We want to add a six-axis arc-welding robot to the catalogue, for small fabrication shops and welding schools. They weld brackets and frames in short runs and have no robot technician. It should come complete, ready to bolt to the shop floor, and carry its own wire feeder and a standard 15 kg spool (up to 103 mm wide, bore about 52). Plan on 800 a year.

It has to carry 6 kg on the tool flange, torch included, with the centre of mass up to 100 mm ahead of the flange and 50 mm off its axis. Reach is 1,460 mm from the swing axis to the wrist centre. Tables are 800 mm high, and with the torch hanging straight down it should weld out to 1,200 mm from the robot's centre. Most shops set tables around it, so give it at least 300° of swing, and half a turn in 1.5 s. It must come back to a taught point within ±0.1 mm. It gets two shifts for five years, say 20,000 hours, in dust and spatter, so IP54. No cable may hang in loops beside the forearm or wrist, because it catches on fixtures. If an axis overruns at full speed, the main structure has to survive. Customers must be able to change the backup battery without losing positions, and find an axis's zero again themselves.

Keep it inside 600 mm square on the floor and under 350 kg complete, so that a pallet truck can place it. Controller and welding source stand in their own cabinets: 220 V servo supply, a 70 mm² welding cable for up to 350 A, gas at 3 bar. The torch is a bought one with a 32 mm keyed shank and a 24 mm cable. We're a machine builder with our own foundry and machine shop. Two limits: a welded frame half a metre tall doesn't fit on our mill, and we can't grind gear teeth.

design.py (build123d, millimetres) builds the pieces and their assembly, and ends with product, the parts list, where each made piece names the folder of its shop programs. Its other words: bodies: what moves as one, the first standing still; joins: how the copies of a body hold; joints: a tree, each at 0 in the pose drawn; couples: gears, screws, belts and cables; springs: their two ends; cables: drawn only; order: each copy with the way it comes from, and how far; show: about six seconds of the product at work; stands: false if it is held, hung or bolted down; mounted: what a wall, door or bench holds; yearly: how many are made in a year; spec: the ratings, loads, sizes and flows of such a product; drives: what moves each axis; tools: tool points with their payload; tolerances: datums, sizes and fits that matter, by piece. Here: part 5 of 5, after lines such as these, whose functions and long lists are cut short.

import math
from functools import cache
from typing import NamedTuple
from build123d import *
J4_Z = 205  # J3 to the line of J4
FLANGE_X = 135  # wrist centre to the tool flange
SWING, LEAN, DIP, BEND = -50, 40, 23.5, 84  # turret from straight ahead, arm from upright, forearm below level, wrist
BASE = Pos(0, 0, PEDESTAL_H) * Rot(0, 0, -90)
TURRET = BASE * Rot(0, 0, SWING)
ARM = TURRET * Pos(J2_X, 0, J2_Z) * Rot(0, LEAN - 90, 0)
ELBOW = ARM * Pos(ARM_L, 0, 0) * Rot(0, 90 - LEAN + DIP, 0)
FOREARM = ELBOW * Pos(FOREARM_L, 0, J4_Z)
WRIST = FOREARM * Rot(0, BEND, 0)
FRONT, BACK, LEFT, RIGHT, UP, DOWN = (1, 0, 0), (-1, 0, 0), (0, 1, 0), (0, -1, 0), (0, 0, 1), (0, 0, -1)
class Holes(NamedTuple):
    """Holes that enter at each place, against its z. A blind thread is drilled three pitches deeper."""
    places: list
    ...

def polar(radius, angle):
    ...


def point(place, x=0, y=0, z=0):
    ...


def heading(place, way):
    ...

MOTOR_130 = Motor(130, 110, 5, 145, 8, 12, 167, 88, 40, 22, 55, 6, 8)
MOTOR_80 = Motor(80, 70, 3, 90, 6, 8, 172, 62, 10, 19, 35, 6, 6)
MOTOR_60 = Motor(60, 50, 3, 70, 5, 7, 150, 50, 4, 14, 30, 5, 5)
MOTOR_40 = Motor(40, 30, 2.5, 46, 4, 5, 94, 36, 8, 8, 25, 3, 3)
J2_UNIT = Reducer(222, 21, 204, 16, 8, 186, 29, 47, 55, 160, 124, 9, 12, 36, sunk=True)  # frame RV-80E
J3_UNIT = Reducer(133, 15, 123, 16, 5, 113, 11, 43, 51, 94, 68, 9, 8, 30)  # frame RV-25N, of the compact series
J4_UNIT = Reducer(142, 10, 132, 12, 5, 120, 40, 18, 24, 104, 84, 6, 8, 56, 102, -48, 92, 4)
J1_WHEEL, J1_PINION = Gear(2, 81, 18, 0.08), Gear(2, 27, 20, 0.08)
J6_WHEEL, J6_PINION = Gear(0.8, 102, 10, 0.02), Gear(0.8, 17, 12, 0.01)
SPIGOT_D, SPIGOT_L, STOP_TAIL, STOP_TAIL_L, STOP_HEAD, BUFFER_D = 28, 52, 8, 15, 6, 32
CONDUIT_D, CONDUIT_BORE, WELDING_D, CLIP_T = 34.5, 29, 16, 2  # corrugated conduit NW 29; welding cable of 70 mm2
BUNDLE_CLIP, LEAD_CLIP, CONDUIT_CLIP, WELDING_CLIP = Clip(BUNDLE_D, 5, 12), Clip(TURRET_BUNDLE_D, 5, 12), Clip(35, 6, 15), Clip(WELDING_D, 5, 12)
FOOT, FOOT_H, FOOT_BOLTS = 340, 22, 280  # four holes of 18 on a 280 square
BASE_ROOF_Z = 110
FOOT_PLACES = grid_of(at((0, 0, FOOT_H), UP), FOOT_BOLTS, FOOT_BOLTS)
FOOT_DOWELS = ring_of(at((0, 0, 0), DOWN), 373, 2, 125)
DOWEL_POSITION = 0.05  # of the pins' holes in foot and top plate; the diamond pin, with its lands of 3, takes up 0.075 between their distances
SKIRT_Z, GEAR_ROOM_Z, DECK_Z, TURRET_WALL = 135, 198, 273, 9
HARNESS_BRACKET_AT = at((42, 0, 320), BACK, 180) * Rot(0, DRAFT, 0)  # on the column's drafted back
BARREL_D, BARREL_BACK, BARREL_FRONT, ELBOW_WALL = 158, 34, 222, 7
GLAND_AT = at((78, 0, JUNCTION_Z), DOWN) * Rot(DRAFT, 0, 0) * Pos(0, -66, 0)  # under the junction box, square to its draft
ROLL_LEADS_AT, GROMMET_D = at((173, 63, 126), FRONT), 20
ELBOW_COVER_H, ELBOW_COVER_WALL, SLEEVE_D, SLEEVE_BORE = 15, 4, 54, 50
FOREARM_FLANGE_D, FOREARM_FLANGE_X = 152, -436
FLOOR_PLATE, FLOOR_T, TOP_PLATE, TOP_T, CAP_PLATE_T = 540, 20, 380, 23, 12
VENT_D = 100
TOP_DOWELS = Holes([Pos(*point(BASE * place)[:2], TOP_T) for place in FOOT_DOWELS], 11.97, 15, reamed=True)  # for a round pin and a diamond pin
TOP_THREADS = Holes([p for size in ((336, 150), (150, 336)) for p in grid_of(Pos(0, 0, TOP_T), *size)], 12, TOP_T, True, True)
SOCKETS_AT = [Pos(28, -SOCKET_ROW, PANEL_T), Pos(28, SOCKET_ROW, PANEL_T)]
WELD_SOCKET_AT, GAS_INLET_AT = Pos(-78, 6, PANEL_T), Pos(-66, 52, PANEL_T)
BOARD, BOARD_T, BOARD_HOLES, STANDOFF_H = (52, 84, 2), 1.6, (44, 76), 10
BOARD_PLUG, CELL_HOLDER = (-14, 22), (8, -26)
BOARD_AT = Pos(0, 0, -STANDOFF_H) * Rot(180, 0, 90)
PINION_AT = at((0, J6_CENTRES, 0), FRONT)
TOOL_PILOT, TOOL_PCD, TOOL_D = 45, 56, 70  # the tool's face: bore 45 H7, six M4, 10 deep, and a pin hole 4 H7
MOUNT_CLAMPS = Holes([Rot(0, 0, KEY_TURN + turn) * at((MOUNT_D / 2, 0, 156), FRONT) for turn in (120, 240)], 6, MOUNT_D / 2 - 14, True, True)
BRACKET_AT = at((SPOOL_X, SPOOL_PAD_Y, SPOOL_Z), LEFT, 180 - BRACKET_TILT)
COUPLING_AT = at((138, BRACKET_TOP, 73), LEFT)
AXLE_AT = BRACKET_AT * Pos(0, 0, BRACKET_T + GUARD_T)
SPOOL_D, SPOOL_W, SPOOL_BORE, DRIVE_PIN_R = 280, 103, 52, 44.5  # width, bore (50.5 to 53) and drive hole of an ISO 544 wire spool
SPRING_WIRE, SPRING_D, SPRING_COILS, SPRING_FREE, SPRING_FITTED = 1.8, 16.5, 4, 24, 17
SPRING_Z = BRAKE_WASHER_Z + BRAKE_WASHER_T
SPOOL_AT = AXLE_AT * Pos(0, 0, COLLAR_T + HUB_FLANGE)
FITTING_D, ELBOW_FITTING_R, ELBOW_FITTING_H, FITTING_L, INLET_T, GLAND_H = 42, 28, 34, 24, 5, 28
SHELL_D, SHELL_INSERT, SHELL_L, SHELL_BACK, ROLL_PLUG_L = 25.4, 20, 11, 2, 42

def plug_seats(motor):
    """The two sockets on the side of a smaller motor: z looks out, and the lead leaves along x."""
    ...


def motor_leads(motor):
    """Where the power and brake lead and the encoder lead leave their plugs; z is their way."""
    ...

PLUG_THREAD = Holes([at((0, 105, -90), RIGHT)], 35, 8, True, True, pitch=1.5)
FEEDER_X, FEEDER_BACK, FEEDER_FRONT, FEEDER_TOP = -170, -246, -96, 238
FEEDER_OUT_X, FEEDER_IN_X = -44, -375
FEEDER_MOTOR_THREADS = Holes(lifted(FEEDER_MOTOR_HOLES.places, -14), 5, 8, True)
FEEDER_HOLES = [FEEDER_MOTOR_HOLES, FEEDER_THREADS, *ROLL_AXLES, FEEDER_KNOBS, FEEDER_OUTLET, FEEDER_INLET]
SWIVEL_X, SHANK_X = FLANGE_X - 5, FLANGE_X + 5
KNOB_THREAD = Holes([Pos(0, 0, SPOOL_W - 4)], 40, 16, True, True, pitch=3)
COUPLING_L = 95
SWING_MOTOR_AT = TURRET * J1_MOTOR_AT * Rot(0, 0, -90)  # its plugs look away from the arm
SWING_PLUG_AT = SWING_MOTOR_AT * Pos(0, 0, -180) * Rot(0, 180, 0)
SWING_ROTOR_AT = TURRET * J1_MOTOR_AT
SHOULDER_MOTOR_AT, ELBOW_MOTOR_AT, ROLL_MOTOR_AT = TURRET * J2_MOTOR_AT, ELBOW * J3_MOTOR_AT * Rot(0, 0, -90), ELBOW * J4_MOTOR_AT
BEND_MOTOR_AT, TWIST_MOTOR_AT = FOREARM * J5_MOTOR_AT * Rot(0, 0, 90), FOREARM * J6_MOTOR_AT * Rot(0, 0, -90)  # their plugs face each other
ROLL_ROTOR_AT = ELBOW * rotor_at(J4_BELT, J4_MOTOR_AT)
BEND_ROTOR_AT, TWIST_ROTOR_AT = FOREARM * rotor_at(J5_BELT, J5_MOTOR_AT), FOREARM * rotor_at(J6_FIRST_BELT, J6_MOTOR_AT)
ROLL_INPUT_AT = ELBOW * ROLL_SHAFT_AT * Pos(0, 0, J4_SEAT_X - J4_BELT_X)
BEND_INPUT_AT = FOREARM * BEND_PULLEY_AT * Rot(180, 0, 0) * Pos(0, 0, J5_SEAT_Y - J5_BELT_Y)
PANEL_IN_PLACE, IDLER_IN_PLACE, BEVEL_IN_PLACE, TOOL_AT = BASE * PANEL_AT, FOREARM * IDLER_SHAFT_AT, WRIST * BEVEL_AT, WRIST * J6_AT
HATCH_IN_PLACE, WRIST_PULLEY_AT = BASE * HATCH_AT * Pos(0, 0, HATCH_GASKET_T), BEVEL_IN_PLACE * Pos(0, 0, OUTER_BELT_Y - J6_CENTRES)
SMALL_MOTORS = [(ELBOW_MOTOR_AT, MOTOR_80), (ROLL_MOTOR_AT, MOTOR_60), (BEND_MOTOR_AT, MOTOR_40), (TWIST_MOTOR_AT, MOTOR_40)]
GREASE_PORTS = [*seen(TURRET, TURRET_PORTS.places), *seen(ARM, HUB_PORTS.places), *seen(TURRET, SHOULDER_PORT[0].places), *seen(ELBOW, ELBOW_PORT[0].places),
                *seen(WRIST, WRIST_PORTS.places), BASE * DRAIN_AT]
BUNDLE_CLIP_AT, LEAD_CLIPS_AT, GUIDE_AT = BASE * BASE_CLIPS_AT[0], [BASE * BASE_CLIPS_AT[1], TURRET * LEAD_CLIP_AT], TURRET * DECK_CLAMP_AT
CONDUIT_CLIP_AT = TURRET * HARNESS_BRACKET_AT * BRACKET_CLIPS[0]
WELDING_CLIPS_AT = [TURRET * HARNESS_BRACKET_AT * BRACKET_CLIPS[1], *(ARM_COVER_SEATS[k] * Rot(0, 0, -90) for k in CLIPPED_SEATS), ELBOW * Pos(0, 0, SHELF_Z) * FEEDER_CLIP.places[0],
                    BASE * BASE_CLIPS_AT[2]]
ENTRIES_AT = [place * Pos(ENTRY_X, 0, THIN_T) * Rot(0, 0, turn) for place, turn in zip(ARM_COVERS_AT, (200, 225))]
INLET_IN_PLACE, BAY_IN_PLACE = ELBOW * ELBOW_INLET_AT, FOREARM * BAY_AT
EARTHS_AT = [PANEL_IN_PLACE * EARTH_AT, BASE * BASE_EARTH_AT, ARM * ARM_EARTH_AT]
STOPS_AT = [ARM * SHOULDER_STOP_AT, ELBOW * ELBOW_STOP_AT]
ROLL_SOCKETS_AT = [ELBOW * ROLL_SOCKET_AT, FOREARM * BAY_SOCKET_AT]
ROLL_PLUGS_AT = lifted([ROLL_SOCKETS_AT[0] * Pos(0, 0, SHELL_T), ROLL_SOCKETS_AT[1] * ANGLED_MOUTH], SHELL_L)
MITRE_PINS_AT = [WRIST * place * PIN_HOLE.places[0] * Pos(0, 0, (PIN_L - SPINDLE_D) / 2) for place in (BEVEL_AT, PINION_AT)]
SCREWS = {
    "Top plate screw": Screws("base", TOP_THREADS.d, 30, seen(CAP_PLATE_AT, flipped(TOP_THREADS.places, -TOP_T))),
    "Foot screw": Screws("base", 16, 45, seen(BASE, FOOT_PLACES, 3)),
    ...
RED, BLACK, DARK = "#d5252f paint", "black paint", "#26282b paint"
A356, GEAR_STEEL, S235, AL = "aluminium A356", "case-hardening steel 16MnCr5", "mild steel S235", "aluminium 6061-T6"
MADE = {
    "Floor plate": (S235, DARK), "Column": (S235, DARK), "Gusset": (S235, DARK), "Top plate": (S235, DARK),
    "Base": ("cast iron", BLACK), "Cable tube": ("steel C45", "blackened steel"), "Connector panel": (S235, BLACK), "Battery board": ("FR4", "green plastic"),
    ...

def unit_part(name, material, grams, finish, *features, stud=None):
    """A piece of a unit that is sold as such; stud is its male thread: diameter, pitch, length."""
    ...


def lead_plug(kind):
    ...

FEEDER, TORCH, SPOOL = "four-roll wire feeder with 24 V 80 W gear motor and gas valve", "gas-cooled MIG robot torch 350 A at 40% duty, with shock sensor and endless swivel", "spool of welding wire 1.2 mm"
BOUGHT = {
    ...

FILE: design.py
    "Standoff": unit_part("brass hexagon spacer M3, 10 high, with 6 mm stud", "brass C360", 2, "brass", Holes([Pos(0, 0, STANDOFF_H)], 3, 6, True), stud=(3, 0.5, 6)),
    "Harness socket": unit_part("modular heavy-duty bulkhead connector size 24 B, 250 V, 8 contacts of 40 A, 16 of 16 A and 24 of 10 A", "aluminium A380", 260, "grey paint"),
    "Encoder socket": unit_part("heavy-duty bulkhead connector size 10 B, 42 signal contacts, shielded", "aluminium A380", 160, "grey paint"),
    "Welding socket": unit_part("flanged welding socket 50-70, 400 A", "brass C360", 130, "black plastic"),
    "Gas inlet": unit_part("quick gas coupling M10x1 with hose tail", "brass C360", 25, "brass", stud=(10, 1, 6)),
    "Motor plug": unit_part("angled circular power and brake plug size 22, 250 V 46 A", "aluminium A380", 120, "dark grey paint", PLUG_THREAD),
    "Power plug": lead_plug("power and brake plug, 250 V 15 A"), "Encoder plug": lead_plug("encoder plug, 7 poles"),
    "Shock sensor": unit_part(TORCH, AL, 550, BLACK), "Torch body": unit_part(TORCH, AL, 900, "steel"), "Cable swivel": unit_part(TORCH, "brass C360", 130, "black plastic"),
    "Torch neck": unit_part(TORCH, "copper", 220, BLACK), "Torch nozzle": unit_part(TORCH, "copper", 100, "copper"),
    "Feeder frame": unit_part(FEEDER, "aluminium A380", 1100, "#8d9094 paint", *FEEDER_HOLES), "Feeder motor": unit_part(FEEDER, "steel", 2600, "aluminium", FEEDER_MOTOR_THREADS),
    "Drive roll": unit_part(FEEDER, "steel", 200, "blackened steel"), "Pressure roll": unit_part(FEEDER, "steel", 50, "blackened steel"),
    "Feeder knob": unit_part(FEEDER, "PA6", 18, "black plastic", stud=(6, 1, 6)), "Feeder socket": unit_part(FEEDER, "brass C360", 280, "brass", stud=(10, 1.5, 7)),
    "Feeder inlet": unit_part(FEEDER, "steel", 150, "steel", stud=(10, 1.5, 7)),
    "Conduit coupling": unit_part("wire conduit quick coupling with insulating liner and M12 stud", "steel", 120, "blackened steel", stud=(12, 1.75, 12)),
    "Spool": unit_part(SPOOL, "PS", 700, "#1f2a38 plastic"), "Wire pack": unit_part(SPOOL, "steel", 15000, "copper"),
    "Felt washer": unit_part("felt brake washer 13 x 34 x 3", "felt", 1, "black felt"),
    "Spool hub": unit_part("spool hub 50 for wire spools to 103 wide, with drive pin", "PA6", 150, "black plastic", KNOB_THREAD),
    "Spool knob": unit_part("star cap 82 of a spool hub, thread 40 x 3", "PA6", 60, "black plastic", stud=(KNOB_THREAD.d, KNOB_THREAD.pitch, 16)),
}
COUNTS = {**{name: len(row.places) for name, row in SCREWS.items()}, "Gusset": 4, "Floor anchor": 8, "Foot washer": 4, "Standoff": 4,
          "Arm cover": 2, "Conduit elbow": 2, "Conduit nut": 2, "Slide washer": 9, "Wrist cap": 2, "Cover gasket": 2, "Torch set screw": 2, "Feeder plate washer": 4, "Feeder washer": 4,
          "Drive roll": 2, "Pressure roll": 2, "Feeder knob": 2, "Shoulder washer": J2_UNIT.out_bolts, "Elbow washer": J3_UNIT.out_bolts, "Forearm washer": J4_UNIT.out_bolts,
          "Cap screw": 6, "Bridge plug": 2, "Access plug": 2, "Torch dowel": 2, "Insulator washer": 9}


def copies(text):
    """The copies in a list of names; a name without a number stands for all of its copies."""
    return [copy for name in text.split(", ") for copy in ([name] if name[-1].isdigit() else [f"{name}-{k + 1}" for k in range(COUNTS.get(name, 1))])]


def small_bearing(*numbers, rings=("outer", "inner")):
    return ", ".join(f"Small bearing {ring} ring-{k}" for k in numbers for ring in rings)


def lead_plugs_of(*numbers):
    return ", ".join(f"{kind} plug-{k}" for k in numbers for kind in ("Power", "Encoder"))


def stop_of(k):
    return f"Stop collar-{k}, Stop buffer-{k}"


FEEDER_PARTS = "Feeder frame, Feeder motor, Drive roll, Pressure roll, Feeder knob, Feeder socket, Feeder inlet"
TORCH_PARTS = "Shock sensor, Torch body, Torch neck, Torch nozzle"
BODIES = {
    "base": "Floor plate, Base, Swing reducer carrier",
    "turret": "Turret, Swing reducer case, Swing O-ring, Tube seal, Large motor-1, Large motor-2, Motor plug-1, Motor plug-2, Large motor O-ring-1, Large motor O-ring-2, "
              "Harness guide, Harness bracket, Lead clip-2, Conduit clamp, Welding cable clip-1, Grease plug-1, Grease plug-2, Grease plug-5, Shoulder reducer case, Shoulder O-ring, "
              "Spool bracket, Conduit coupling, Guard back, Guard band, Spool axle, Felt washer, Brake washer, Brake spring, Spring washer, Brake nut",
    "swing input": "Swing reducer input, Centre gear",
    "swing rotor": "Large rotor-1, Swing pinion, Pinion washer, Swing pinion screw",
    "spool": "Spool, Wire pack, Spool hub, Spool knob",
    "arm": f"Lower arm, Shoulder reducer carrier, Elbow reducer carrier, Grease plug-3, Grease plug-4, {stop_of(1)}, Arm cover, Conduit elbow, Conduit nut, "
           "Welding cable clip-2, Welding cable clip-3, Earth lock washer-3, Earth lug-3, Shoulder carrier O-ring, Elbow carrier O-ring, Shoulder washer, Elbow washer",
    "shoulder rotor": "Large rotor-2, Shoulder input gear",
    "elbow": "Elbow housing, Elbow reducer case, Elbow O-ring, Elbow motor, Elbow motor O-ring, Roll reducer case, Roll bearing outer ring, Roll motor, Nut plate, Roll belt, "
             f"{lead_plugs_of(1, 2)}, {stop_of(2)}, Conduit inlet, Cable gland, Roll socket, Roll plug-1, Wall grommet, Welding cable clip-4, "
             f"Grease plug-6, Elbow gasket, Elbow cover, Sleeve seal, Belt case plate, Feeder plate, Feeder plate washer, Feeder washer, {FEEDER_PARTS}",
    "elbow rotor": "Elbow rotor, Elbow input gear",
    "roll input": "Roll reducer input, Roll shaft, Roll bearing inner ring",
    "roll rotor": "Roll rotor, Roll motor pulley, Roll pulley washer, Roll pulley screw",
    "forearm": "Forearm, Roll reducer output, Cable sleeve, Wrist motor-1, Wrist motor-2, Motor slide-1, Motor slide-2, Slide washer, Bend belt, Bend reducer case, Bend bearing outer ring, "
               f"{lead_plugs_of(3, 4)}, Forearm washer, Bridge plug, Bay cover, Bay socket, Roll plug-2, "
               f"First twist belt, Second twist belt, Idler seat, Idler circlip, {small_bearing(1, 2, rings=['outer'])}, Cover gasket, Left cover, Right cover, Wrist cap, Cap screw",
    "bend input": "Bend reducer input, Bend pulley",
    "bend rotor": "Wrist rotor-1, Bend motor pulley, Pulley washer-1",
    "twist rotor": "Wrist rotor-2, Twist motor pulley, Pulley washer-2",
    "idler": f"Idler shaft, Idler spacer, Large idler pulley, Small idler pulley, Pulley washer-3, {small_bearing(1, 2, rings=['inner'])}",
    "wrist": f"Wrist housing, Bend reducer output, Trunnion, Bend bearing inner ring, {small_bearing(3, 4, rings=['outer'])}, Pinion bearing outer ring, Tail bearing outer ring, "
             "Twist bearing outer ring, Pinion cartridge, Cartridge set screw, Bearing sleeve, Mitre plug, Access plug, Grease plug-7, Grease plug-8, Wrist end cover, Flange seal, Rear seal",
    "bevel shaft": f"Bevel shaft, Wrist pulley, Pulley set screw, Pulley washer-4, Mitre gear-1, Mitre pin-1, Mitre spacer-1, {small_bearing(3, rings=['inner'])}, Tail bearing inner ring",
    "pinion shaft": f"Pinion shaft, Mitre gear-2, Mitre pin-2, Mitre spacer-2, {small_bearing(4, rings=['inner'])}, Pinion bearing inner ring",
    "flange": f"Tool flange, Cable bush, Twist gear, Twist bearing inner ring, Insulating flange, Insulator washer, Torch dowel, Torch mount, Torch set screw, {TORCH_PARTS}",
    "swivel": "Cable swivel",
}


def hinge(name, on, moves, place, way=UP, **more):
    return {"name": name, "type": "hinge", "on": on, "moves": moves, "at": point(place), "axis": heading(place, way), **more}


def couple(follows, drive, between, **more):
    return {"follows": follows, "drive": drive, "between": copies(between), **more}


# The controller keeps them; J1, J2 and J3 also meet a buffered stop 2 to 3 past either end. The robot works behind an interlocked fence.
JOINTS = [
    hinge("swing", "base", "turret", TURRET, range=[-165 - SWING, 165 - SWING]),
    hinge("shoulder", "turret", "arm", ARM, LEFT, range=[-90 - LEAN, 155 - LEAN]),
    hinge("elbow", "arm", "elbow", ELBOW, LEFT, range=[-90 + LEAN - DIP, 78 + LEAN - DIP]),
    hinge("roll", "elbow", "forearm", FOREARM, FRONT, range=[-190, 190]),
    hinge("bend", "forearm", "wrist", WRIST, LEFT, range=[-130 - BEND, 130 - BEND]),
    hinge("twist", "wrist", "flange", TOOL_AT, range=[-220, 220]),
    hinge("swing input", "turret", "swing input", TURRET),
    hinge("swing rotor", "turret", "swing rotor", SWING_ROTOR_AT, DOWN),
    hinge("shoulder rotor", "turret", "shoulder rotor", SHOULDER_MOTOR_AT, DOWN),
    hinge("elbow rotor", "elbow", "elbow rotor", ELBOW_MOTOR_AT, DOWN),
    hinge("roll input", "elbow", "roll input", ROLL_INPUT_AT),
    hinge("roll rotor", "elbow", "roll rotor", ROLL_ROTOR_AT, DOWN),
    hinge("bend input", "forearm", "bend input", BEND_INPUT_AT),
    hinge("bend rotor", "forearm", "bend rotor", BEND_ROTOR_AT, DOWN),
    hinge("pinion shaft", "wrist", "pinion shaft", WRIST * PINION_AT),
    hinge("bevel shaft", "wrist", "bevel shaft", BEVEL_IN_PLACE),
    hinge("idler", "forearm", "idler", IDLER_IN_PLACE),
    hinge("twist rotor", "forearm", "twist rotor", TWIST_ROTOR_AT),
    hinge("swivel", "flange", "swivel", TOOL_AT),
    hinge("spool", "turret", "spool", TURRET * SPOOL_AT, holds_by=copies("Felt washer, Spool hub")),
]
COUPLES = [
    couple("swing input", "swing", "Swing reducer input, Swing reducer carrier", ratio=-32.54, unit=True),
    couple("swing rotor", "swing input", "Swing pinion, Centre gear", ratio=-J1_WHEEL.teeth / J1_PINION.teeth),
    couple("shoulder rotor", "shoulder", "Shoulder input gear, Shoulder reducer carrier", ratio=121, unit=True),
    couple("elbow rotor", "elbow", "Elbow input gear, Elbow reducer carrier", ratio=-126, unit=True),
    couple("roll input", "roll", "Roll reducer input, Roll reducer output", ratio=-50, unit=True),
    couple("roll rotor", "roll input", "Roll motor pulley, Roll shaft", belt="Roll belt-1"),
    couple("bend input", "bend", "Bend reducer input, Bend reducer output", ratio=-80, unit=True),
    couple("bend rotor", "bend input", "Bend motor pulley, Bend pulley", belt="Bend belt-1"),
    couple("pinion shaft", "twist", "Pinion shaft, Twist gear", ratio=-J6_WHEEL.teeth / J6_PINION.teeth),
    couple("bevel shaft", "pinion shaft", "Mitre gear-1, Mitre gear-2", ratio=-1),
    couple("idler", "bevel shaft", "Small idler pulley, Wrist pulley", belt="Second twist belt-1"),
    couple("twist rotor", "idler", "Twist motor pulley, Large idler pulley", belt="First twist belt-1"),
]
DRIVES = [{"joint": joint, "by": copies(by), "rated": rated, "peak": peak, "speed": speed, "brake": True, **more} for joint, by, rated, peak, speed, more in (
    ("swing", "Large motor-1, Large rotor-1", 490, 1225, 225, {}),
    ("shoulder", "Large motor-2, Large rotor-2", 658, 1600, 160, {}),
    ("elbow", "Elbow motor, Elbow rotor", 230, 610, 245, {}),
    ("roll", "Roll motor, Roll rotor", 54, 130, 390, {}),
    ("bend", "Wrist motor-1, Wrist rotor-1", 20, 43, 396, {}),
    ("twist", "Wrist motor-2, Wrist rotor-2", 12, 24, 720, {"with": "bend"}))]
JOINS = [
    *(["Column-1", copy, "weld"] for copy in copies("Floor plate, Cap plate, Gusset")), *(["Floor plate-1", copy, "weld"] for copy in copies("Gusset")),
    ["Guard band-1", "Guard back-1", "glue"],  # solvent cement
    ["Roll plug-1", "Roll socket-1", "snap"], ["Roll plug-2", "Bay socket-1", "snap"],  # the bayonet rings click home
    *([*copies(pair), "press"] for pair in (
        "Tube seal, Turret", "Flange seal, Wrist end cover", "Rear seal, Wrist housing", "Sleeve seal, Elbow cover",
        "Mitre pin-1, Bevel shaft", "Mitre pin-1, Mitre gear-1", "Mitre pin-2, Pinion shaft", "Mitre pin-2, Mitre gear-2",
        "Foot dowel, Top plate", "Diamond pin, Top plate", "Tube liner, Cable tube", "Twist gear, Tool flange", "Torch dowel-1, Insulating flange", "Torch dowel-2, Insulating flange",
        "Roll bearing inner ring, Roll shaft", "Bend bearing inner ring, Trunnion",
        *(f"Small bearing outer ring-{k}, {seat}" for k, seat in enumerate(("Idler seat", "Idler seat", "Trunnion", "Pinion cartridge"), 1)),
        "Tail bearing outer ring, Wrist housing", "Pinion bearing outer ring, Pinion cartridge", "Pinion bearing inner ring, Pinion shaft")),
]


def put(names, place=None, travel=0, way=UP):
    """A step of the assembly: the copies, or a group (@), come along the place's z."""
    step = {"put": [names] if names[0] == "@" else copies(names)}
    return {**step, "from": heading(place, way), "travel": travel} if place else step


def by_way(names, frame, *moves):
    """A step with several straight moves, from the place outward."""
    return {"put": copies(names), "path": [heading(frame, move) for move in moves]}


def drive_in(*names):
    return [put(name, SCREWS[name].places[0], SCREWS[name].length + 2) for name in names]


def group(name, *steps):
    return {"group": name, "steps": list(steps)}


def looped(name):
    # An endless belt is hooked over the flanged pulley and slid onto the plain one with the motor or idler slid in, then tensioned
    return {"put": copies(name), "in_place": "wound"}


def numbered(name, *numbers):
    return ", ".join(f"{name}-{k}" for k in numbers)


def fit_stop(post, buffer, place):
    """The buffer is stretched over the post's head, and the post is screwed home by its flats."""
    return [group(post.lower(), put(post), put(buffer, place, 50)), put(f"@{post.lower()}", place, SPIGOT_L + STOP_TAIL_L + 5)]


def fit_earth(k, travel):
    return [put(f"{name}-{k}", EARTHS_AT[k - 1], travel) for name in ("Earth lock washer", "Earth lug")]


def plug_in(k):
    place, motor = SMALL_MOTORS[k - 1]
    return put(lead_plugs_of(k), place * plug_seats(motor)[0], 8)


FLOOR = Pos(0, 0, 1)
ORDER = [
    put("Floor plate"), put("Column", FLOOR, 30), put("Gusset", FLOOR, 520), put("Cap plate", FLOOR, 30),
    group("top plate", put("Top plate"), put("Foot dowel, Diamond pin", FLOOR, 30)), put("@top plate", FLOOR, 30), put("Floor anchor", FLOOR, 30),
    *(by_way(f"Top plate screw-{k}", FLOOR, (0, 0, -32), (*point(place)[:2], 0)) for k, place in enumerate(TOP_THREADS.places, 1)),
    group("swing reducer", put("Swing reducer case, Swing reducer carrier, Swing reducer input"), put("Swing O-ring", BASE, 40),
          put("Centre gear", BASE, 20), *drive_in("Centre gear screw")),
    group("swing motor", put("Large motor-1, Large rotor-1"), put("Swing pinion", SWING_ROTOR_AT, 60),
          put("Pinion washer", SWING_ROTOR_AT, 20), put("Swing pinion screw", SWING_ROTOR_AT, 35)),
    group("base", put("Base"), put("Swing carrier O-ring", BASE, 10), put("Grease plug-9", GREASE_PORTS[8], 12),
          *fit_stop("Swing stop post", "Swing stop buffer", BASE), *fit_earth(2, 115), put("Earth screw-2", EARTHS_AT[1], 120)),
    group("tube", put("Cable tube"), put("Tube O-ring", BASE, 170), put("Tube liner", BASE, 190)),
    group("swing unit", put("Turret"), put("Tube seal", BASE, 130, DOWN), put("@swing reducer", BASE, 100, DOWN), *drive_in("Swing case screw"),
          put("@base", BASE, 30, DOWN), *drive_in("Swing carrier screw"), put("@tube", BASE, 290, DOWN), *drive_in("Tube screw"),
          put("Harness clamp, Lead clip-1", BASE, 90, DOWN), by_way("Welding cable clip-5", BASE, (0, 0, -10), (30, 0, 0), (0, 0, -80)), *drive_in("Base clamp screw"),
          put("Lead clip-2", LEAD_CLIPS_AT[1], 10), *drive_in("Lead clip screw"),
          put("Harness bracket", TURRET * HARNESS_BRACKET_AT, 10), *drive_in("Harness bracket screw"), put("Harness guide", BASE, 20), *drive_in("Deck clamp screw"),
          put("Conduit clamp, Welding cable clip-1", CONDUIT_CLIP_AT, 10), *drive_in("Conduit clamp screw", "Turret clip screw")),
    put("@swing unit", BASE, 30),
    *(step for k, place in enumerate(FOOT_PLACES, 1) for step in (
        by_way(f"Foot washer-{k}", BASE, (0, 0, 10), (*point(place)[:2], 0)), by_way(f"Foot screw-{k}", BASE, (0, 0, 50), (*point(place)[:2], 0)))),
    group("panel", put("Connector panel"), put("Harness socket, Encoder socket, Welding socket, Gas inlet", PANEL_IN_PLACE, 30), *drive_in("Socket screw"),
          *fit_earth(1, 10), put("Earth screw-1", EARTHS_AT[0], 10)),
    put("@panel", PANEL_IN_PLACE, 40), *drive_in("Panel screw"),
    group("hatch", put("Battery hatch"), put("Standoff", HATCH_IN_PLACE, 10, DOWN), put("Battery board", HATCH_IN_PLACE, 20, DOWN), *drive_in("Board screw")),
    put("Hatch gasket", HATCH_IN_PLACE, 10), put("@hatch", HATCH_IN_PLACE, 40), *drive_in("Hatch screw"),
    put("Large motor O-ring-1", BASE, 10), put("@swing motor", BASE, 80), *drive_in("Swing motor screw"), put("Motor plug-1", SWING_MOTOR_AT, 20, LEFT), put("Grease plug-1, Grease plug-2", BASE, 12),
    group("shoulder reducer", put("Shoulder reducer case, Shoulder reducer carrier, Shoulder input gear"), put("Shoulder O-ring", TURRET, 50, LEFT)),
    put("@shoulder reducer", TURRET, 80, RIGHT), *drive_in("Shoulder case screw"),
    put("Large motor O-ring-2", TURRET, 50, LEFT),
    put("Large motor-2, Large rotor-2", TURRET, 100, LEFT), *drive_in("Shoulder motor screw", "Shoulder gear screw"), put("Motor plug-2", SHOULDER_MOTOR_AT, 20, LEFT),
    put("Grease plug-5", GREASE_PORTS[4], 12),
    group("arm", put("Lower arm"), *fit_stop("Stop collar-1", "Stop buffer-1", STOPS_AT[0]), put("Shoulder carrier O-ring, Elbow carrier O-ring", ARM, 25, LEFT),
          *fit_earth(3, 40), put("Arm earth screw", EARTHS_AT[2], 45)),
    put("@arm", ARM, 50, RIGHT), put("Shoulder washer", ARM, 40, RIGHT), *drive_in("Shoulder carrier screw"),
    group("elbow reducer", put("Elbow reducer case, Elbow reducer carrier, Elbow input gear"), put("Elbow O-ring", ELBOW, 40, LEFT)),
    group("elbow motor", put("Elbow motor, Elbow rotor"), plug_in(1)),
    group("roll reducer", put("Roll reducer case, Roll reducer output, Roll reducer input"), put("Roll shaft", ELBOW, 10, BACK), put("Roll shaft screw", ELBOW, 140, BACK),
          put("Roll bearing outer ring, Roll bearing inner ring", ELBOW, 40, BACK)),
    group("elbow", put("Elbow housing"), put("@elbow reducer", ELBOW, 60, RIGHT), *drive_in("Elbow case screw"),
          put("Elbow motor O-ring", ELBOW, 10, LEFT), put("@elbow motor", ELBOW, 90, LEFT), *drive_in("Elbow motor screw", "Elbow gear screw"), put("Grease plug-6", GREASE_PORTS[5], 12),
          *fit_stop("Stop collar-2", "Stop buffer-2", STOPS_AT[1]), put("Conduit inlet", INLET_IN_PLACE, 15), *drive_in("Inlet screw"),
          put("Cable gland", ELBOW * GLAND_AT, 15), put("Roll socket", ELBOW, 15, BACK), *drive_in("Roll socket screw"), put("Wall grommet", ELBOW, 12, FRONT),
          by_way("Nut plate", ELBOW, (0, -70, 0), (-30, 0, 0)),
          put("Roll motor, Roll rotor", ELBOW, 40, FRONT), *drive_in("Roll motor screw"), plug_in(2), put("@roll reducer", ELBOW, 200, FRONT), *drive_in("Roll case screw"),
          put("Roll motor pulley", ELBOW, 40, BACK), put("Roll pulley washer", ELBOW, 10, BACK), put("Roll pulley screw", ELBOW, 20, BACK), looped("Roll belt"),
          put("Elbow gasket", ELBOW, 10, BACK), put("Elbow cover", ELBOW, 20, BACK), *drive_in("Elbow cover screw"), put("Sleeve seal", ELBOW, 12, BACK), put("Belt case plate", ELBOW, 10, LEFT), *drive_in("Belt case screw")),
    put("@elbow", ARM, 40, LEFT), put("Elbow washer", ARM, 40, RIGHT), *drive_in("Elbow carrier screw"), put("Grease plug-3, Grease plug-4", ARM, 45, RIGHT),
    *(step for k, place in enumerate(ENTRIES_AT, 1) for step in (
        group(f"arm cover {k}", put(f"Arm cover-{k}"), put(f"Conduit elbow-{k}", place, 15), put(f"Conduit nut-{k}", place, 15, DOWN)), put(f"@arm cover {k}", place, 15))),
    put(numbered("Welding cable clip", 2, 3), ARM, 10, RIGHT), *drive_in("Arm cover screw"),
    put("Cable sleeve", FOREARM, 220, FRONT), put("Forearm", FOREARM, 20, FRONT),
    by_way(numbered("Forearm washer", 2, 3), FOREARM, (120, 0, 0), (0, 0, -110)), put(numbered("Forearm washer", 1, 4, 5, 6), FOREARM, 30, FRONT),
    put("Forearm screw", FOREARM, 280, FRONT), put("Bridge plug", FOREARM, 15, FRONT),
    group("tool flange", put("Tool flange"), put("Twist bearing outer ring, Twist bearing inner ring", TOOL_AT, 20, DOWN), put("Twist gear", TOOL_AT, 30, DOWN), *drive_in("Twist gear screw")),
    group("pinion shaft", put("Pinion shaft"), put("Pinion bearing outer ring, Pinion bearing inner ring", TOOL_AT, 80, DOWN)),
    group("cartridge", put("Pinion cartridge"), put("@pinion shaft", TOOL_AT, 80, DOWN), put("Bearing sleeve", TOOL_AT, 75, DOWN), put(small_bearing(4), TOOL_AT, 30, DOWN)),
    group("end cover", put("Wrist end cover"), put("Flange seal", TOOL_AT, 25, DOWN)),
    group("wrist", put("Wrist housing"), put("Tail bearing outer ring, Tail bearing inner ring", WRIST, 45, LEFT), put("Rear seal", TOOL_AT, 35), put("@cartridge", TOOL_AT, 100),
          by_way("Mitre spacer-2", WRIST, (-18, 0, 0), (0, 40, 0)), by_way("Mitre gear-2", WRIST, (-14, 0, 0), (0, 40, 0)),
          put("Mitre pin-2", WRIST, 30, LEFT), put("Mitre plug", WRIST, 10, RIGHT), put("@tool flange", TOOL_AT, 40), put("Cartridge set screw", WRIST, 25, DOWN),
          put("@end cover", TOOL_AT, 35), *drive_in("End cover screw"), put("Grease plug-7", GREASE_PORTS[6], 12), put("Grease plug-8", GREASE_PORTS[7], 12)),
    put("@wrist", FOREARM, 130, FRONT), put("Bend reducer case, Bend reducer output, Bend reducer input", FOREARM, 70, RIGHT), *drive_in("Bend case screw", "Bend output screw"),
    put("Access plug", WRIST, 70, LEFT),
    group("bevel shaft", put("Bevel shaft"), put("Mitre gear-1", WRIST, 50, RIGHT), put("Mitre pin-1", MITRE_PINS_AT[0], 20), put("Mitre spacer-1", WRIST, 30, LEFT)),
    group("trunnion", put("Trunnion"), put("Bend bearing outer ring, Bend bearing inner ring", WRIST, 25, RIGHT), put(small_bearing(3), WRIST, 25, RIGHT), put("@bevel shaft", WRIST, 40, RIGHT)),
    put("@trunnion", WRIST, 70, LEFT), *drive_in("Trunnion screw"),
    put("Wrist pulley", WRIST, 15, LEFT), put("Pulley washer-4", WRIST, 10, LEFT), *drive_in("Bevel shaft screw"), put("Pulley set screw", WRIST_PULLEY_AT, 30, FRONT),
    put("Bend pulley", FOREARM, 15, RIGHT), *drive_in("Bend pulley screw"),
    group("bend motor", put("Wrist motor-1, Wrist rotor-1"), put("Motor slide-1", BEND_ROTOR_AT, 30), *drive_in("Bend motor screw"),
          put("Bend motor pulley", BEND_ROTOR_AT, 30), put("Pulley washer-1", BEND_ROTOR_AT, 10), *drive_in("Bend rotor screw"), plug_in(3)),
    put("@bend motor", FOREARM, 130, RIGHT), put(numbered("Slide washer", 1, 2, 3), FOREARM, 25, RIGHT), *drive_in("Bend slide screw"), looped("Bend belt"),
    group("twist motor", put("Wrist motor-2, Wrist rotor-2"), put("Motor slide-2", TWIST_ROTOR_AT, 30), *drive_in("Twist motor screw"),
          put("Twist motor pulley", TWIST_ROTOR_AT, 30), put("Pulley washer-2", TWIST_ROTOR_AT, 10), *drive_in("Twist rotor screw"), plug_in(4)),
    put("@twist motor", FOREARM, 140, LEFT), put(numbered("Slide washer", 4, 5, 6), FOREARM, 30, LEFT), *drive_in("Twist slide screw"),
    put("Bay cover", BAY_IN_PLACE, 80), *drive_in("Bay cover screw"), put("Bay socket", BAY_IN_PLACE, 60), *drive_in("Bay socket screw"),
    group("idler", put("Idler seat"), put(small_bearing(2), FOREARM, 35, RIGHT), put("Idler spacer", FOREARM, 30, RIGHT), put(small_bearing(1), FOREARM, 15, RIGHT),
          put("Idler circlip", FOREARM, 10, RIGHT), put("Idler shaft", FOREARM, 65, RIGHT)),
    put("@idler", FOREARM, 60, LEFT), put(numbered("Slide washer", 7, 8, 9), FOREARM, 30, LEFT), *drive_in("Idler seat screw"),
    put("Large idler pulley", FOREARM, 30, LEFT), looped("First twist belt"), put("Small idler pulley", FOREARM, 15, LEFT), put("Pulley washer-3", FOREARM, 10, LEFT),
    *drive_in("Idler screw"), looped("Second twist belt"),
    put("Cover gasket-1", FOREARM, 15, LEFT), put("Cover gasket-2", FOREARM, 15, RIGHT),
    put("Left cover", FOREARM, 20, LEFT), *drive_in("Left cover screw"), put("Wrist cap-1", FOREARM, 10, LEFT), put(numbered("Cap screw", 1, 2, 3), FOREARM, 10, LEFT),
    put("Right cover", FOREARM, 20, RIGHT), *drive_in("Right cover screw"), put("Wrist cap-2", FOREARM, 10, RIGHT), put(numbered("Cap screw", 4, 5, 6), FOREARM, 10, RIGHT),
    group("torch mount", put("Insulating flange"), put("Torch dowel-1", TOOL_AT, 15, DOWN), put("Torch dowel-2", TOOL_AT, 15), put(numbered("Insulator washer", *range(1, 7)), TOOL_AT, 15),
          put("Torch mount", TOOL_AT, 15), put(numbered("Insulator washer", 7, 8, 9), TOOL_AT, 15, DOWN), *drive_in("Torch mount screw")),
    put("Cable bush", TOOL_AT, 70), put("@torch mount", TOOL_AT, 10), put("Insulator screw", TOOL_AT, 45), put(f"{TORCH_PARTS}, Cable swivel", TOOL_AT, 40),
    *(put(f"Torch set screw-{k}", TOOL_AT * place, 25) for k, place in enumerate(MOUNT_CLAMPS.places, 1)),
    put("Feeder plate", ELBOW, 10), put("Feeder plate washer", ELBOW, 10), *drive_in("Feeder plate screw"), put("Welding cable clip-4", ELBOW, 10), *drive_in("Elbow clip screw"),
    group("feeder", put(FEEDER_PARTS), put("Feeder motor screw", ELBOW, 40, LEFT)),
    put("@feeder", ELBOW, 20), put("Feeder washer", ELBOW, 10, DOWN), *drive_in("Feeder screw"),

    by_way("Roll plug-1", ELBOW, (-10, 0, 0), (0, 120, 0)), by_way("Roll plug-2", FOREARM, (-10, 0, 0), (0, 0, -80)),
    group("guard", put("Guard back"), put("Guard band", TURRET, 10, LEFT)),
    group("spool holder", put("Spool bracket"), put("@guard", TURRET, 120, LEFT), put("Spool axle", TURRET, 120, LEFT), *drive_in("Axle screw"),
          put("Conduit coupling", TURRET * BRACKET_AT * COUPLING_AT, 30)),
    put("@spool holder", TURRET, 20, LEFT), *drive_in("Bracket screw"),
    *(put(name, TURRET, 120, LEFT) for name in ("Spool hub", "Felt washer", "Brake washer", "Brake spring", "Spring washer", "Brake nut", "Spool, Wire pack", "Spool knob")),
]


def stations(body, frame, *points):
    """Points of a cable's way on one body: (x, y, z), and its direction where that is fixed."""
    return [(body, Vector(point(frame, *p[:3])), Vector(heading(frame, p[3])).normalized() if p[3:] else None) for p in points]


def terminal(body, place, way=UP):
    return stations(body, place, (0, 0, 0, way))


def aimed(way):
    """Every station with a direction: where it has none, that of the arc through its neighbours."""
    def arc(a, b, c):
        return ((b - a).normalized() * (c - b).length + (c - b).normalized() * (b - a).length).normalized()

    return [(body, p, along_way or arc(way[k - 1][1], p, way[k + 1][1])) for k, (body, p, along_way) in enumerate(way)]


def strand(trunk, radius, angle):
    """The way of one lead that lies beside the middle of a bundle."""
    trunk, side, way = aimed(trunk), Vector(UP), []
    for (_, _, before), (body, p, along_way) in zip([trunk[0], *trunk], trunk):
        side = (side - (before + along_way) * side.dot(along_way) / (1 + before.dot(along_way))).normalized()
        u, v = polar(radius, angle)
        way.append((body, p + side * u + along_way.cross(side) * v, along_way))
    return way


def cable(d, *parts, finish="black rubber"):
    way = aimed([station for part in parts for station in part])
    return {"d": d, "finish": finish, "through": [[body, [round(v, 2) for v in p], [round(v, 4) for v in along_way]] for body, p, along_way in way]}


def in_clip(body, place, clip, way):
    return stations(body, place, (-clip.reach, 0, clip.r, way))


def reverse(way):
    return [(body, p, -along_way) for body, p, along_way in way[::-1]]


def out_of_arm(place):
    """From inside the arm round a conduit elbow to its mouth."""
    centre = Vector(ELBOW_FITTING_R, 0, ELBOW_FITTING_H - ELBOW_FITTING_R)
    bend = [(*(centre + Vector(-u, 0, v) * ELBOW_FITTING_R), (v, 0, u)) for u, v in (polar(1, turn) for turn in (0, 45, 90))]
    return stations("arm", place, (0, 0, -10, UP), *bend, (ELBOW_FITTING_R + FITTING_L, 0, ELBOW_FITTING_H, FRONT))


def leads(place, motor):
    return [place * lead for lead in motor_leads(motor)]


def from_socket(socket, x, y=0):
    return terminal("base", PANEL_IN_PLACE * SOCKETS_AT[socket] * Pos(x, y, -18), DOWN)


# Both conduits are held at both ends, and stand out to the right in a loop. The shoulder's is 700 long and the elbow's 600: through the whole of J2 and J3,
# neither has to bend tighter than a radius of 115.
SHOULDER_LOOP = [*in_clip("turret", CONDUIT_CLIP_AT, CONDUIT_CLIP, LEFT),
                 *stations("turret", TURRET, (12, -197, 306, (-0.19, -0.86, -0.44)), (34, -316, 288, (0.5, -0.84, 0.2)), (87, -371, 330, (0.63, -0.31, 0.65)), (133, -373, 399, (0.34, 0.25, 0.77))),
                 *stations("arm", ARM, (9, -291, -9, (0.36, 0.89, -0.06)), (67, -192, -15, (0.7, 0.67, 0.13))), *reverse(out_of_arm(ENTRIES_AT[0]))[:1]]
ELBOW_LOOP = [*out_of_arm(ENTRIES_AT[1])[-1:], *stations("arm", ARM, (542, -195, 112, (0.73, -0.64, 0.18)), (608, -261, 91, (0.53, -0.61, -0.58)), (646, -294, 11, (0.22, -0.02, -0.97))),
              *stations("elbow", ELBOW, (93, -259, 48, (0.71, 0.7, -0.07)), (134, -181, 62, (0.15, 0.92, 0.37))), *stations("elbow", INLET_IN_PLACE, (0, 0, INLET_T + FITTING_L, DOWN))]
TUBE_ENDS = (BASE_ROOF_Z - 9, DECK_Z + 8)
INTO_ARM = [*stations("base", BASE, (-170, -4, 45, FRONT)), *in_clip("base", BUNDLE_CLIP_AT, BUNDLE_CLIP, LEFT),
            *stations("base", BASE, (-61, -3, 45), (-31, -1, 59), *((-11, 0, z, UP) for z in TUBE_ENDS)), *stations("turret", TURRET, (-1, -30, 321), (9, -67, 333)),
            *SHOULDER_LOOP, *reverse(out_of_arm(ENTRIES_AT[0]))[1:]]
ARM_BUNDLE = [*INTO_ARM, *stations("arm", ARM, (205, -94, 25), (312, -71, 25), (420, -94, 25)), *out_of_arm(ENTRIES_AT[1])[:-1],
              *ELBOW_LOOP, *stations("elbow", INLET_IN_PLACE, (0, 0, -10, DOWN))]
TURRET_BUNDLE = [*stations("base", BASE, (-170, -46, 46, FRONT)), *in_clip("base", LEAD_CLIPS_AT[0], LEAD_CLIP, LEFT),
                 *stations("base", BASE, (-50, -36, 41), (-14, -22, 55), *((7, -11, z, UP) for z in TUBE_ENDS)), *in_clip("turret", LEAD_CLIPS_AT[1], LEAD_CLIP, RIGHT)]
TO_GLAND = [*stations("elbow", ELBOW, (138, 31, 108, (0, 1, 0.6)), (124, 56, 129), (93, 67, 127)), *stations("elbow", ELBOW * GLAND_AT, (0, 0, -4, UP), (0, 0, GLAND_H, UP))]
TO_ROLL_SOCKET = [*stations("elbow", ELBOW, (106, 29, 139, (-0.5, 0.8, 0.3)), (82, 53, 137)), *stations("elbow", ROLL_SOCKETS_AT[0], (0, 0, -SHELL_BACK, UP))]
# The roll harness lies in a loop behind the elbow and then beside the torch cable. It has 530 between the clamps of its plugs: 360 degrees a metre at the ends of J4.
# It is unplugged, and drawn out after the torch cable, to change it or the J4 belt.
ROLL_LOOP = [*stations("elbow", ROLL_PLUGS_AT[0], (0, 0, ROLL_PLUG_L, UP)), *stations("elbow", ELBOW, (-47, 54, 138), (-53, 32, 179, (0.35, -0.4, 0.85)))]
OVER_IDLER = [*stations("forearm", ROLL_SOCKETS_AT[1], (0, 0, -SHELL_BACK, DOWN), (0, 0, -33, DOWN)), *stations("forearm", FOREARM, (-233, 42, 71), (-250, 43, 78, BACK))]


def to_turret(socket, lay, *onward):
    """A lead of J1 or J2; lay is its radius and angle in the bundle."""
    return [*strand(from_socket(socket, 16) + TURRET_BUNDLE, *lay), *stations("turret", TURRET, *onward)]


def to_elbow(socket, lay):
    return strand(from_socket(socket, -16) + ARM_BUNDLE, *lay)


def by_gland(socket, lay, turn, *onward):
    return [*to_elbow(socket, lay), *strand(TO_GLAND, 4.3, turn), *stations("elbow", ELBOW, *onward)]


def by_grommet(socket, lay, y, *onward):
    """A lead of J4, through the junction box and out of its front."""
    way = stations("elbow", ELBOW, *onward)
    return [*to_elbow(socket, lay), *way[:2], *stations("elbow", ELBOW * ROLL_LEADS_AT, (y, 0, -4, UP)), *way[2:]]


def motor_cables(body, places, sizes, *ways):
    """The power and brake lead and the encoder lead of a motor, to its plugs."""
    return [cable(d, way, terminal(body, place, DOWN)) for d, place, way in zip(sizes, places, ways)]


def wrist_lead(socket, lay, turn, plug, *in_bay):
    """A lead of J5 or J6 in its three lengths: in the arm's bundle, in the roll harness, and in the motors' bay."""
    y, z = polar(19, polar(-28, turn + 18)[0])
    return [cable(5, to_elbow(socket, lay), strand(TO_ROLL_SOCKET, 3.6, turn)),
            cable(5, strand(ROLL_LOOP, 3.6, turn), stations("elbow", ELBOW, (BARREL_BACK - ELBOW_COVER_H - 10, y, z + J4_Z, FRONT)),
                  stations("forearm", FOREARM, (FOREARM_FLANGE_X + 2, y, z, FRONT)), strand(stations("forearm", ROLL_PLUGS_AT[1], (0, 0, ROLL_PLUG_L, DOWN)), 3.6, turn + 198)),
            cable(5, strand(OVER_IDLER, 3.6, turn + 45), stations("forearm", FOREARM, *in_bay), terminal("forearm", plug, DOWN))]


def earth_lead(k, *parts):
    """From the power socket's earth terminals to a lug."""
    return cable(3, *parts, terminal("arm" if k == 2 else "base", EARTHS_AT[k] * Pos(-16, 0, 2.8), FRONT), finish="#7fa32b plastic")


# The torch cable is 860 long, 6 more than its way through the straight wrist. As J5 bends, what is over bows out in the open channel and between the prongs,
# on a radius of 72 at the least. Its x, z and slope in the forearm:
TORCH_BOW = [(-440, 0, 0), (-367, -9, -10), (-302, -17, -1), (-209, 4, 29), (-180, 21, 29), (-117, 38, 0), (-54, 21, -30), (-7, -24, -59), (12, -88, -86)]
BEND_LEADS, TWIST_LEADS = leads(BEND_MOTOR_AT, MOTOR_40), leads(TWIST_MOTOR_AT, MOTOR_40)

# Supply, from the cabinets, on the power socket: six servo drives on 220 V (J1 and J2 30 A peak, on 40 A contacts and 46 A plugs; J3 14 A, J4 8 A, J5 and J6 3 A, on 16 A
# contacts and 15 A plugs) and six 24 V brake outputs (0.3 to 0.9 A), one power, earth and brake lead to each motor; 24 V 5 A for the feeder's motor and gas valve, with the
# pair of the shock sensor, on the feeder lead. On the smaller encoder socket: 5 V 0.2 A and RS-485 for each encoder, with 3.6 V from the battery board to keep their counts.
# Welding current to 350 A runs in a cable of its own outside the harness, and gas at 3 bar has its own inlet.
# Panel, base and lower arm each have an earth lead; turret, elbow and forearm are bonded by the earth cores of their motors. All leads are made for 360 degrees of twist a metre.
# The cabinet's two-channel stop circuit, which the shock sensor also opens, takes the torque off all drives and drops the brakes.
CABLES = [
    *motor_cables("turret", [leads(SWING_PLUG_AT, MOTOR_130)[0], leads(SWING_MOTOR_AT, MOTOR_130)[1]], (9, 5),
                  to_turret(0, (4.5, 0), (21, -4, 488), (-78, -60, 476), (-181, -52, 385), (-272, 28, 359)), to_turret(1, (5.4, 270), (18, 56, 489), (-58, 142, 464), (-113, 142, 430))),
    *motor_cables("turret", leads(SHOULDER_MOTOR_AT, MOTOR_130), (9, 5), to_turret(0, (4.5, 180), (29, 41, 480), (49, 103, 617)), to_turret(1, (5.4, 90), (35, 48, 470), (81, 157, 545))),
    *motor_cables("elbow", leads(ELBOW_MOTOR_AT, MOTOR_80), (6, 5), by_gland(0, (6.9, 23), 150, (70, 90, 4)), by_gland(1, (7.4, 68), 240, (70, 78, 18))),
    *motor_cables("elbow", leads(ROLL_MOTOR_AT, MOTOR_60), (6, 5),
                  by_grommet(0, (6.9, 293), 3.5, (133, 12, 127), (141, 49, 132), (208, 71, 130), (222, 95, 153)),
                  by_grommet(1, (7.4, 338), -3.5, (139, 11, 114), (146, 44, 125), (209, 65, 129), (229, 97, 153))),
    *wrist_lead(0, (7.4, 248), 0, BEND_LEADS[0], (-273, 34, 62)), *wrist_lead(1, (2.7, 229), 90, BEND_LEADS[1], (-271, 33, 73)),
    *wrist_lead(0, (7.4, 209), 270, TWIST_LEADS[0], (-293, 19, 68), (-298, -28, 55), (-323, -42, 49)),
    *wrist_lead(1, (2.4, 68), 180, TWIST_LEADS[1], (-292, 18, 78), (-298, -28, 68), (-323, -42, 63)),
    cable(6, by_gland(0, (6.9, 113), 330, (49, 75, 33), (15, 79, 63), (30, 41, 108), (19, -6, 118), (-41, -15, 137), (-110, -10, 132, BACK))),  # feeder lead
    cable(6, terminal("base", PANEL_IN_PLACE * GAS_INLET_AT * Pos(0, 0, -20), DOWN),
          by_gland(0, (6.9, 164), 60, (48, 75, 40), (18, 73, 58), (20, 46, 103), (14, 8, 119), (-38, -4, 140), (-69, -1, 164), (-76, 0, J4_Z - 16, UP))[1:], finish="#b79b6a rubber"),  # gas hose
    *(cable(CONDUIT_D, loop, finish="black plastic") for loop in (SHOULDER_LOOP, ELBOW_LOOP)),
    cable(WELDING_D, terminal("base", PANEL_IN_PLACE * WELD_SOCKET_AT * Pos(0, 0, -24), DOWN), stations("base", BASE, (-176, 66, 68)), in_clip("base", WELDING_CLIPS_AT[4], WELDING_CLIP, RIGHT),
          stations("base", BASE, (-39, 36, 40), (-25, 29, 45), *((7, 11, z, UP) for z in TUBE_ENDS)), stations("turret", TURRET, (-1, -6, 330), (11, -52, 358)),
          in_clip("turret", WELDING_CLIPS_AT[0], WELDING_CLIP, RIGHT), stations("turret", TURRET, (48, -222, 365)), stations("arm", ARM, (-20, -234, 9), (73, -152, 58)),
          *(in_clip("arm", place, WELDING_CLIP, LEFT) for place in WELDING_CLIPS_AT[1:3]), stations("arm", ARM, (489, -133, 98), (568, -160, 99)),
          stations("elbow", ELBOW, (-51, -150, 92)), in_clip("elbow", WELDING_CLIPS_AT[3], WELDING_CLIP, LEFT),
          stations("elbow", ELBOW, (-52, 19, 124), (-67, 44, 145), (-79, 52, 185), (-79, 39, 215), (FEEDER_FRONT + 24, 4, J4_Z + 32, (0.2, -1, 0.3)))),  # welding cable
    cable(3, terminal("base", HATCH_IN_PLACE * BOARD_AT * Pos(*BOARD_PLUG, 9)), stations("base", BASE, (-149, -64, 103), (-129, -71, 79), (-160, -79, 63), (-213, -64, 92)),
          reverse(from_socket(1, 28))),  # battery lead, with slack to take the hatch off
    earth_lead(0, from_socket(0, 48, 8), stations("base", BASE, (-233, -67, 62), (-237, -38, 86))),
    earth_lead(1, from_socket(0, 48, -8), stations("base", BASE, (-150, -76, 46), (-90, -72, 92))),
    earth_lead(2, strand(from_socket(0, -16) + INTO_ARM, 2.9, 328), stations("arm", ARM, (204, -79, 11), (185, -100, -8))),
    cable(5, stations("elbow", ELBOW, (FEEDER_FRONT - 14, -24, 146, RIGHT), (-92, -50, 149), (-82, -54, 167), (FEEDER_X + 73, -49, 190, (-0.95, 0, 0.3)))),  # feeder motor
    cable(24, stations("elbow", ELBOW, (FEEDER_OUT_X, 0, J4_Z, FRONT), (BARREL_BACK, 0, J4_Z, FRONT)),
          stations("forearm", FOREARM, *((x, 0, z, Vector(FRONT).rotate(Axis.Y, -slope)) for x, z, slope in TORCH_BOW[:-2])),
          stations("wrist", FOREARM, *((x, 0, z, Vector(FRONT).rotate(Axis.Y, -slope)) for x, z, slope in TORCH_BOW[-2:])),
          stations("swivel", WRIST, (SWIVEL_X, 0, 0, FRONT))),  # torch cable: wire, gas, current, sensor
    # The wire conduit is 2100 long: its ends come 1590 apart at the most, and it keeps a radius of 100
    cable(8, terminal("turret", TURRET * BRACKET_AT * COUPLING_AT * Pos(0, 0, COUPLING_L)),
          stations("turret", TURRET, (-448, 199, 958), (-614, 29, 1126), (-714, -178, 1301), (-627, -330, 1444), (-462, -369, 1475)),
          stations("elbow", ELBOW, (FEEDER_IN_X, 0, J4_Z, FRONT)), finish="grey plastic"),
    cable(1.2, stations("turret", TURRET * SPOOL_AT, (*polar(SPOOL_D / 2 - 8, -5), SPOOL_W / 2, (0.05, 1, 0))),
          terminal("turret", TURRET * BRACKET_AT * COUPLING_AT * Pos(0, 0, -26)), finish="copper"),  # welding wire
    cable(8, stations("flange", WRIST, (272, 18, 0, LEFT), (288, 51, -6), (336, 50, -7), (352, 15, 0, RIGHT)), finish="#b79b6a rubber"),  # gas, bridging the torch body
]

def dowel_datums(face, places):
    """The face on which a piece seats, and its two pin holes, which are reamed in the same set-up."""
    holes = [point(place, z=-5) for place in places]
    return {"datums": [face, *holes], "features": [{"at": hole, "size": "H7", "position": DOWEL_POSITION} for hole in holes]}


product = {
    "name": "Six-axis arc-welding robot",
    "yearly": 800,
    "pieces": {**{name: {"folder": name.lower().replace(" ", "_"), "material": material, "finish": finish} for name, (material, finish) in MADE.items()}, **BOUGHT},
    "bodies": {body: copies(", ".join([text, *(name for name, row in SCREWS.items() if row.body == body)])) for body, text in BODIES.items()},
    "joins": JOINS,
    "joints": JOINTS,
    "couples": COUPLES,
    "springs": [{"copy": "Brake spring-1", "from": ["turret", point(TURRET * AXLE_AT, z=SPRING_Z)], "to": ["turret", point(TURRET * AXLE_AT, z=SPRING_Z + SPRING_FITTED)]}],
    "drives": DRIVES,
    "tools": [{"on": "Tool flange-1", "at": point(WRIST, FLANGE_X), "payload_kg": 6}],
    "cables": CABLES,
    "order": ORDER,
    "tolerances": {"Base": dowel_datums([FOOT_BOLTS / 2 - 20, FOOT_BOLTS / 2 - 20, 0], FOOT_DOWELS), "Top plate": dowel_datums([VENT_D, 0, TOP_T], TOP_DOWELS.places)},
    "show": [{"move": {"shoulder": -22, "elbow": 4, "bend": -20}, "seconds": 0.8},
             {"move": {"swing": 150, "roll": 45, "twist": 120}, "seconds": 1.5},
             {"move": {"shoulder": 6, "elbow": -8, "bend": -12, "roll": 20}, "seconds": 0.9},
             {"move": {"swing": 175, "roll": -20, "twist": -110, "spool": 60}, "seconds": 1.6, "steady": True},
             {"move": {"shoulder": -22, "elbow": 4, "bend": -20}, "seconds": 0.7},
             {"move": {"swing": 0, "roll": 0, "twist": 0}, "seconds": 1.5},
             {"move": {"shoulder": 0, "elbow": 0, "bend": 0}, "seconds": 0.8}],
    "stands": False,
    "mounted": copies("Floor plate, Floor anchor"),
    "spec": {"grams": 314000, "mates": [["Tool flange-1", f"PCD {TOOL_PCD}"]], "loads": [{"on": "Tool flange-1", "newtons": 60, "way": DOWN, "at": point(WRIST, FLANGE_X)}]},
}
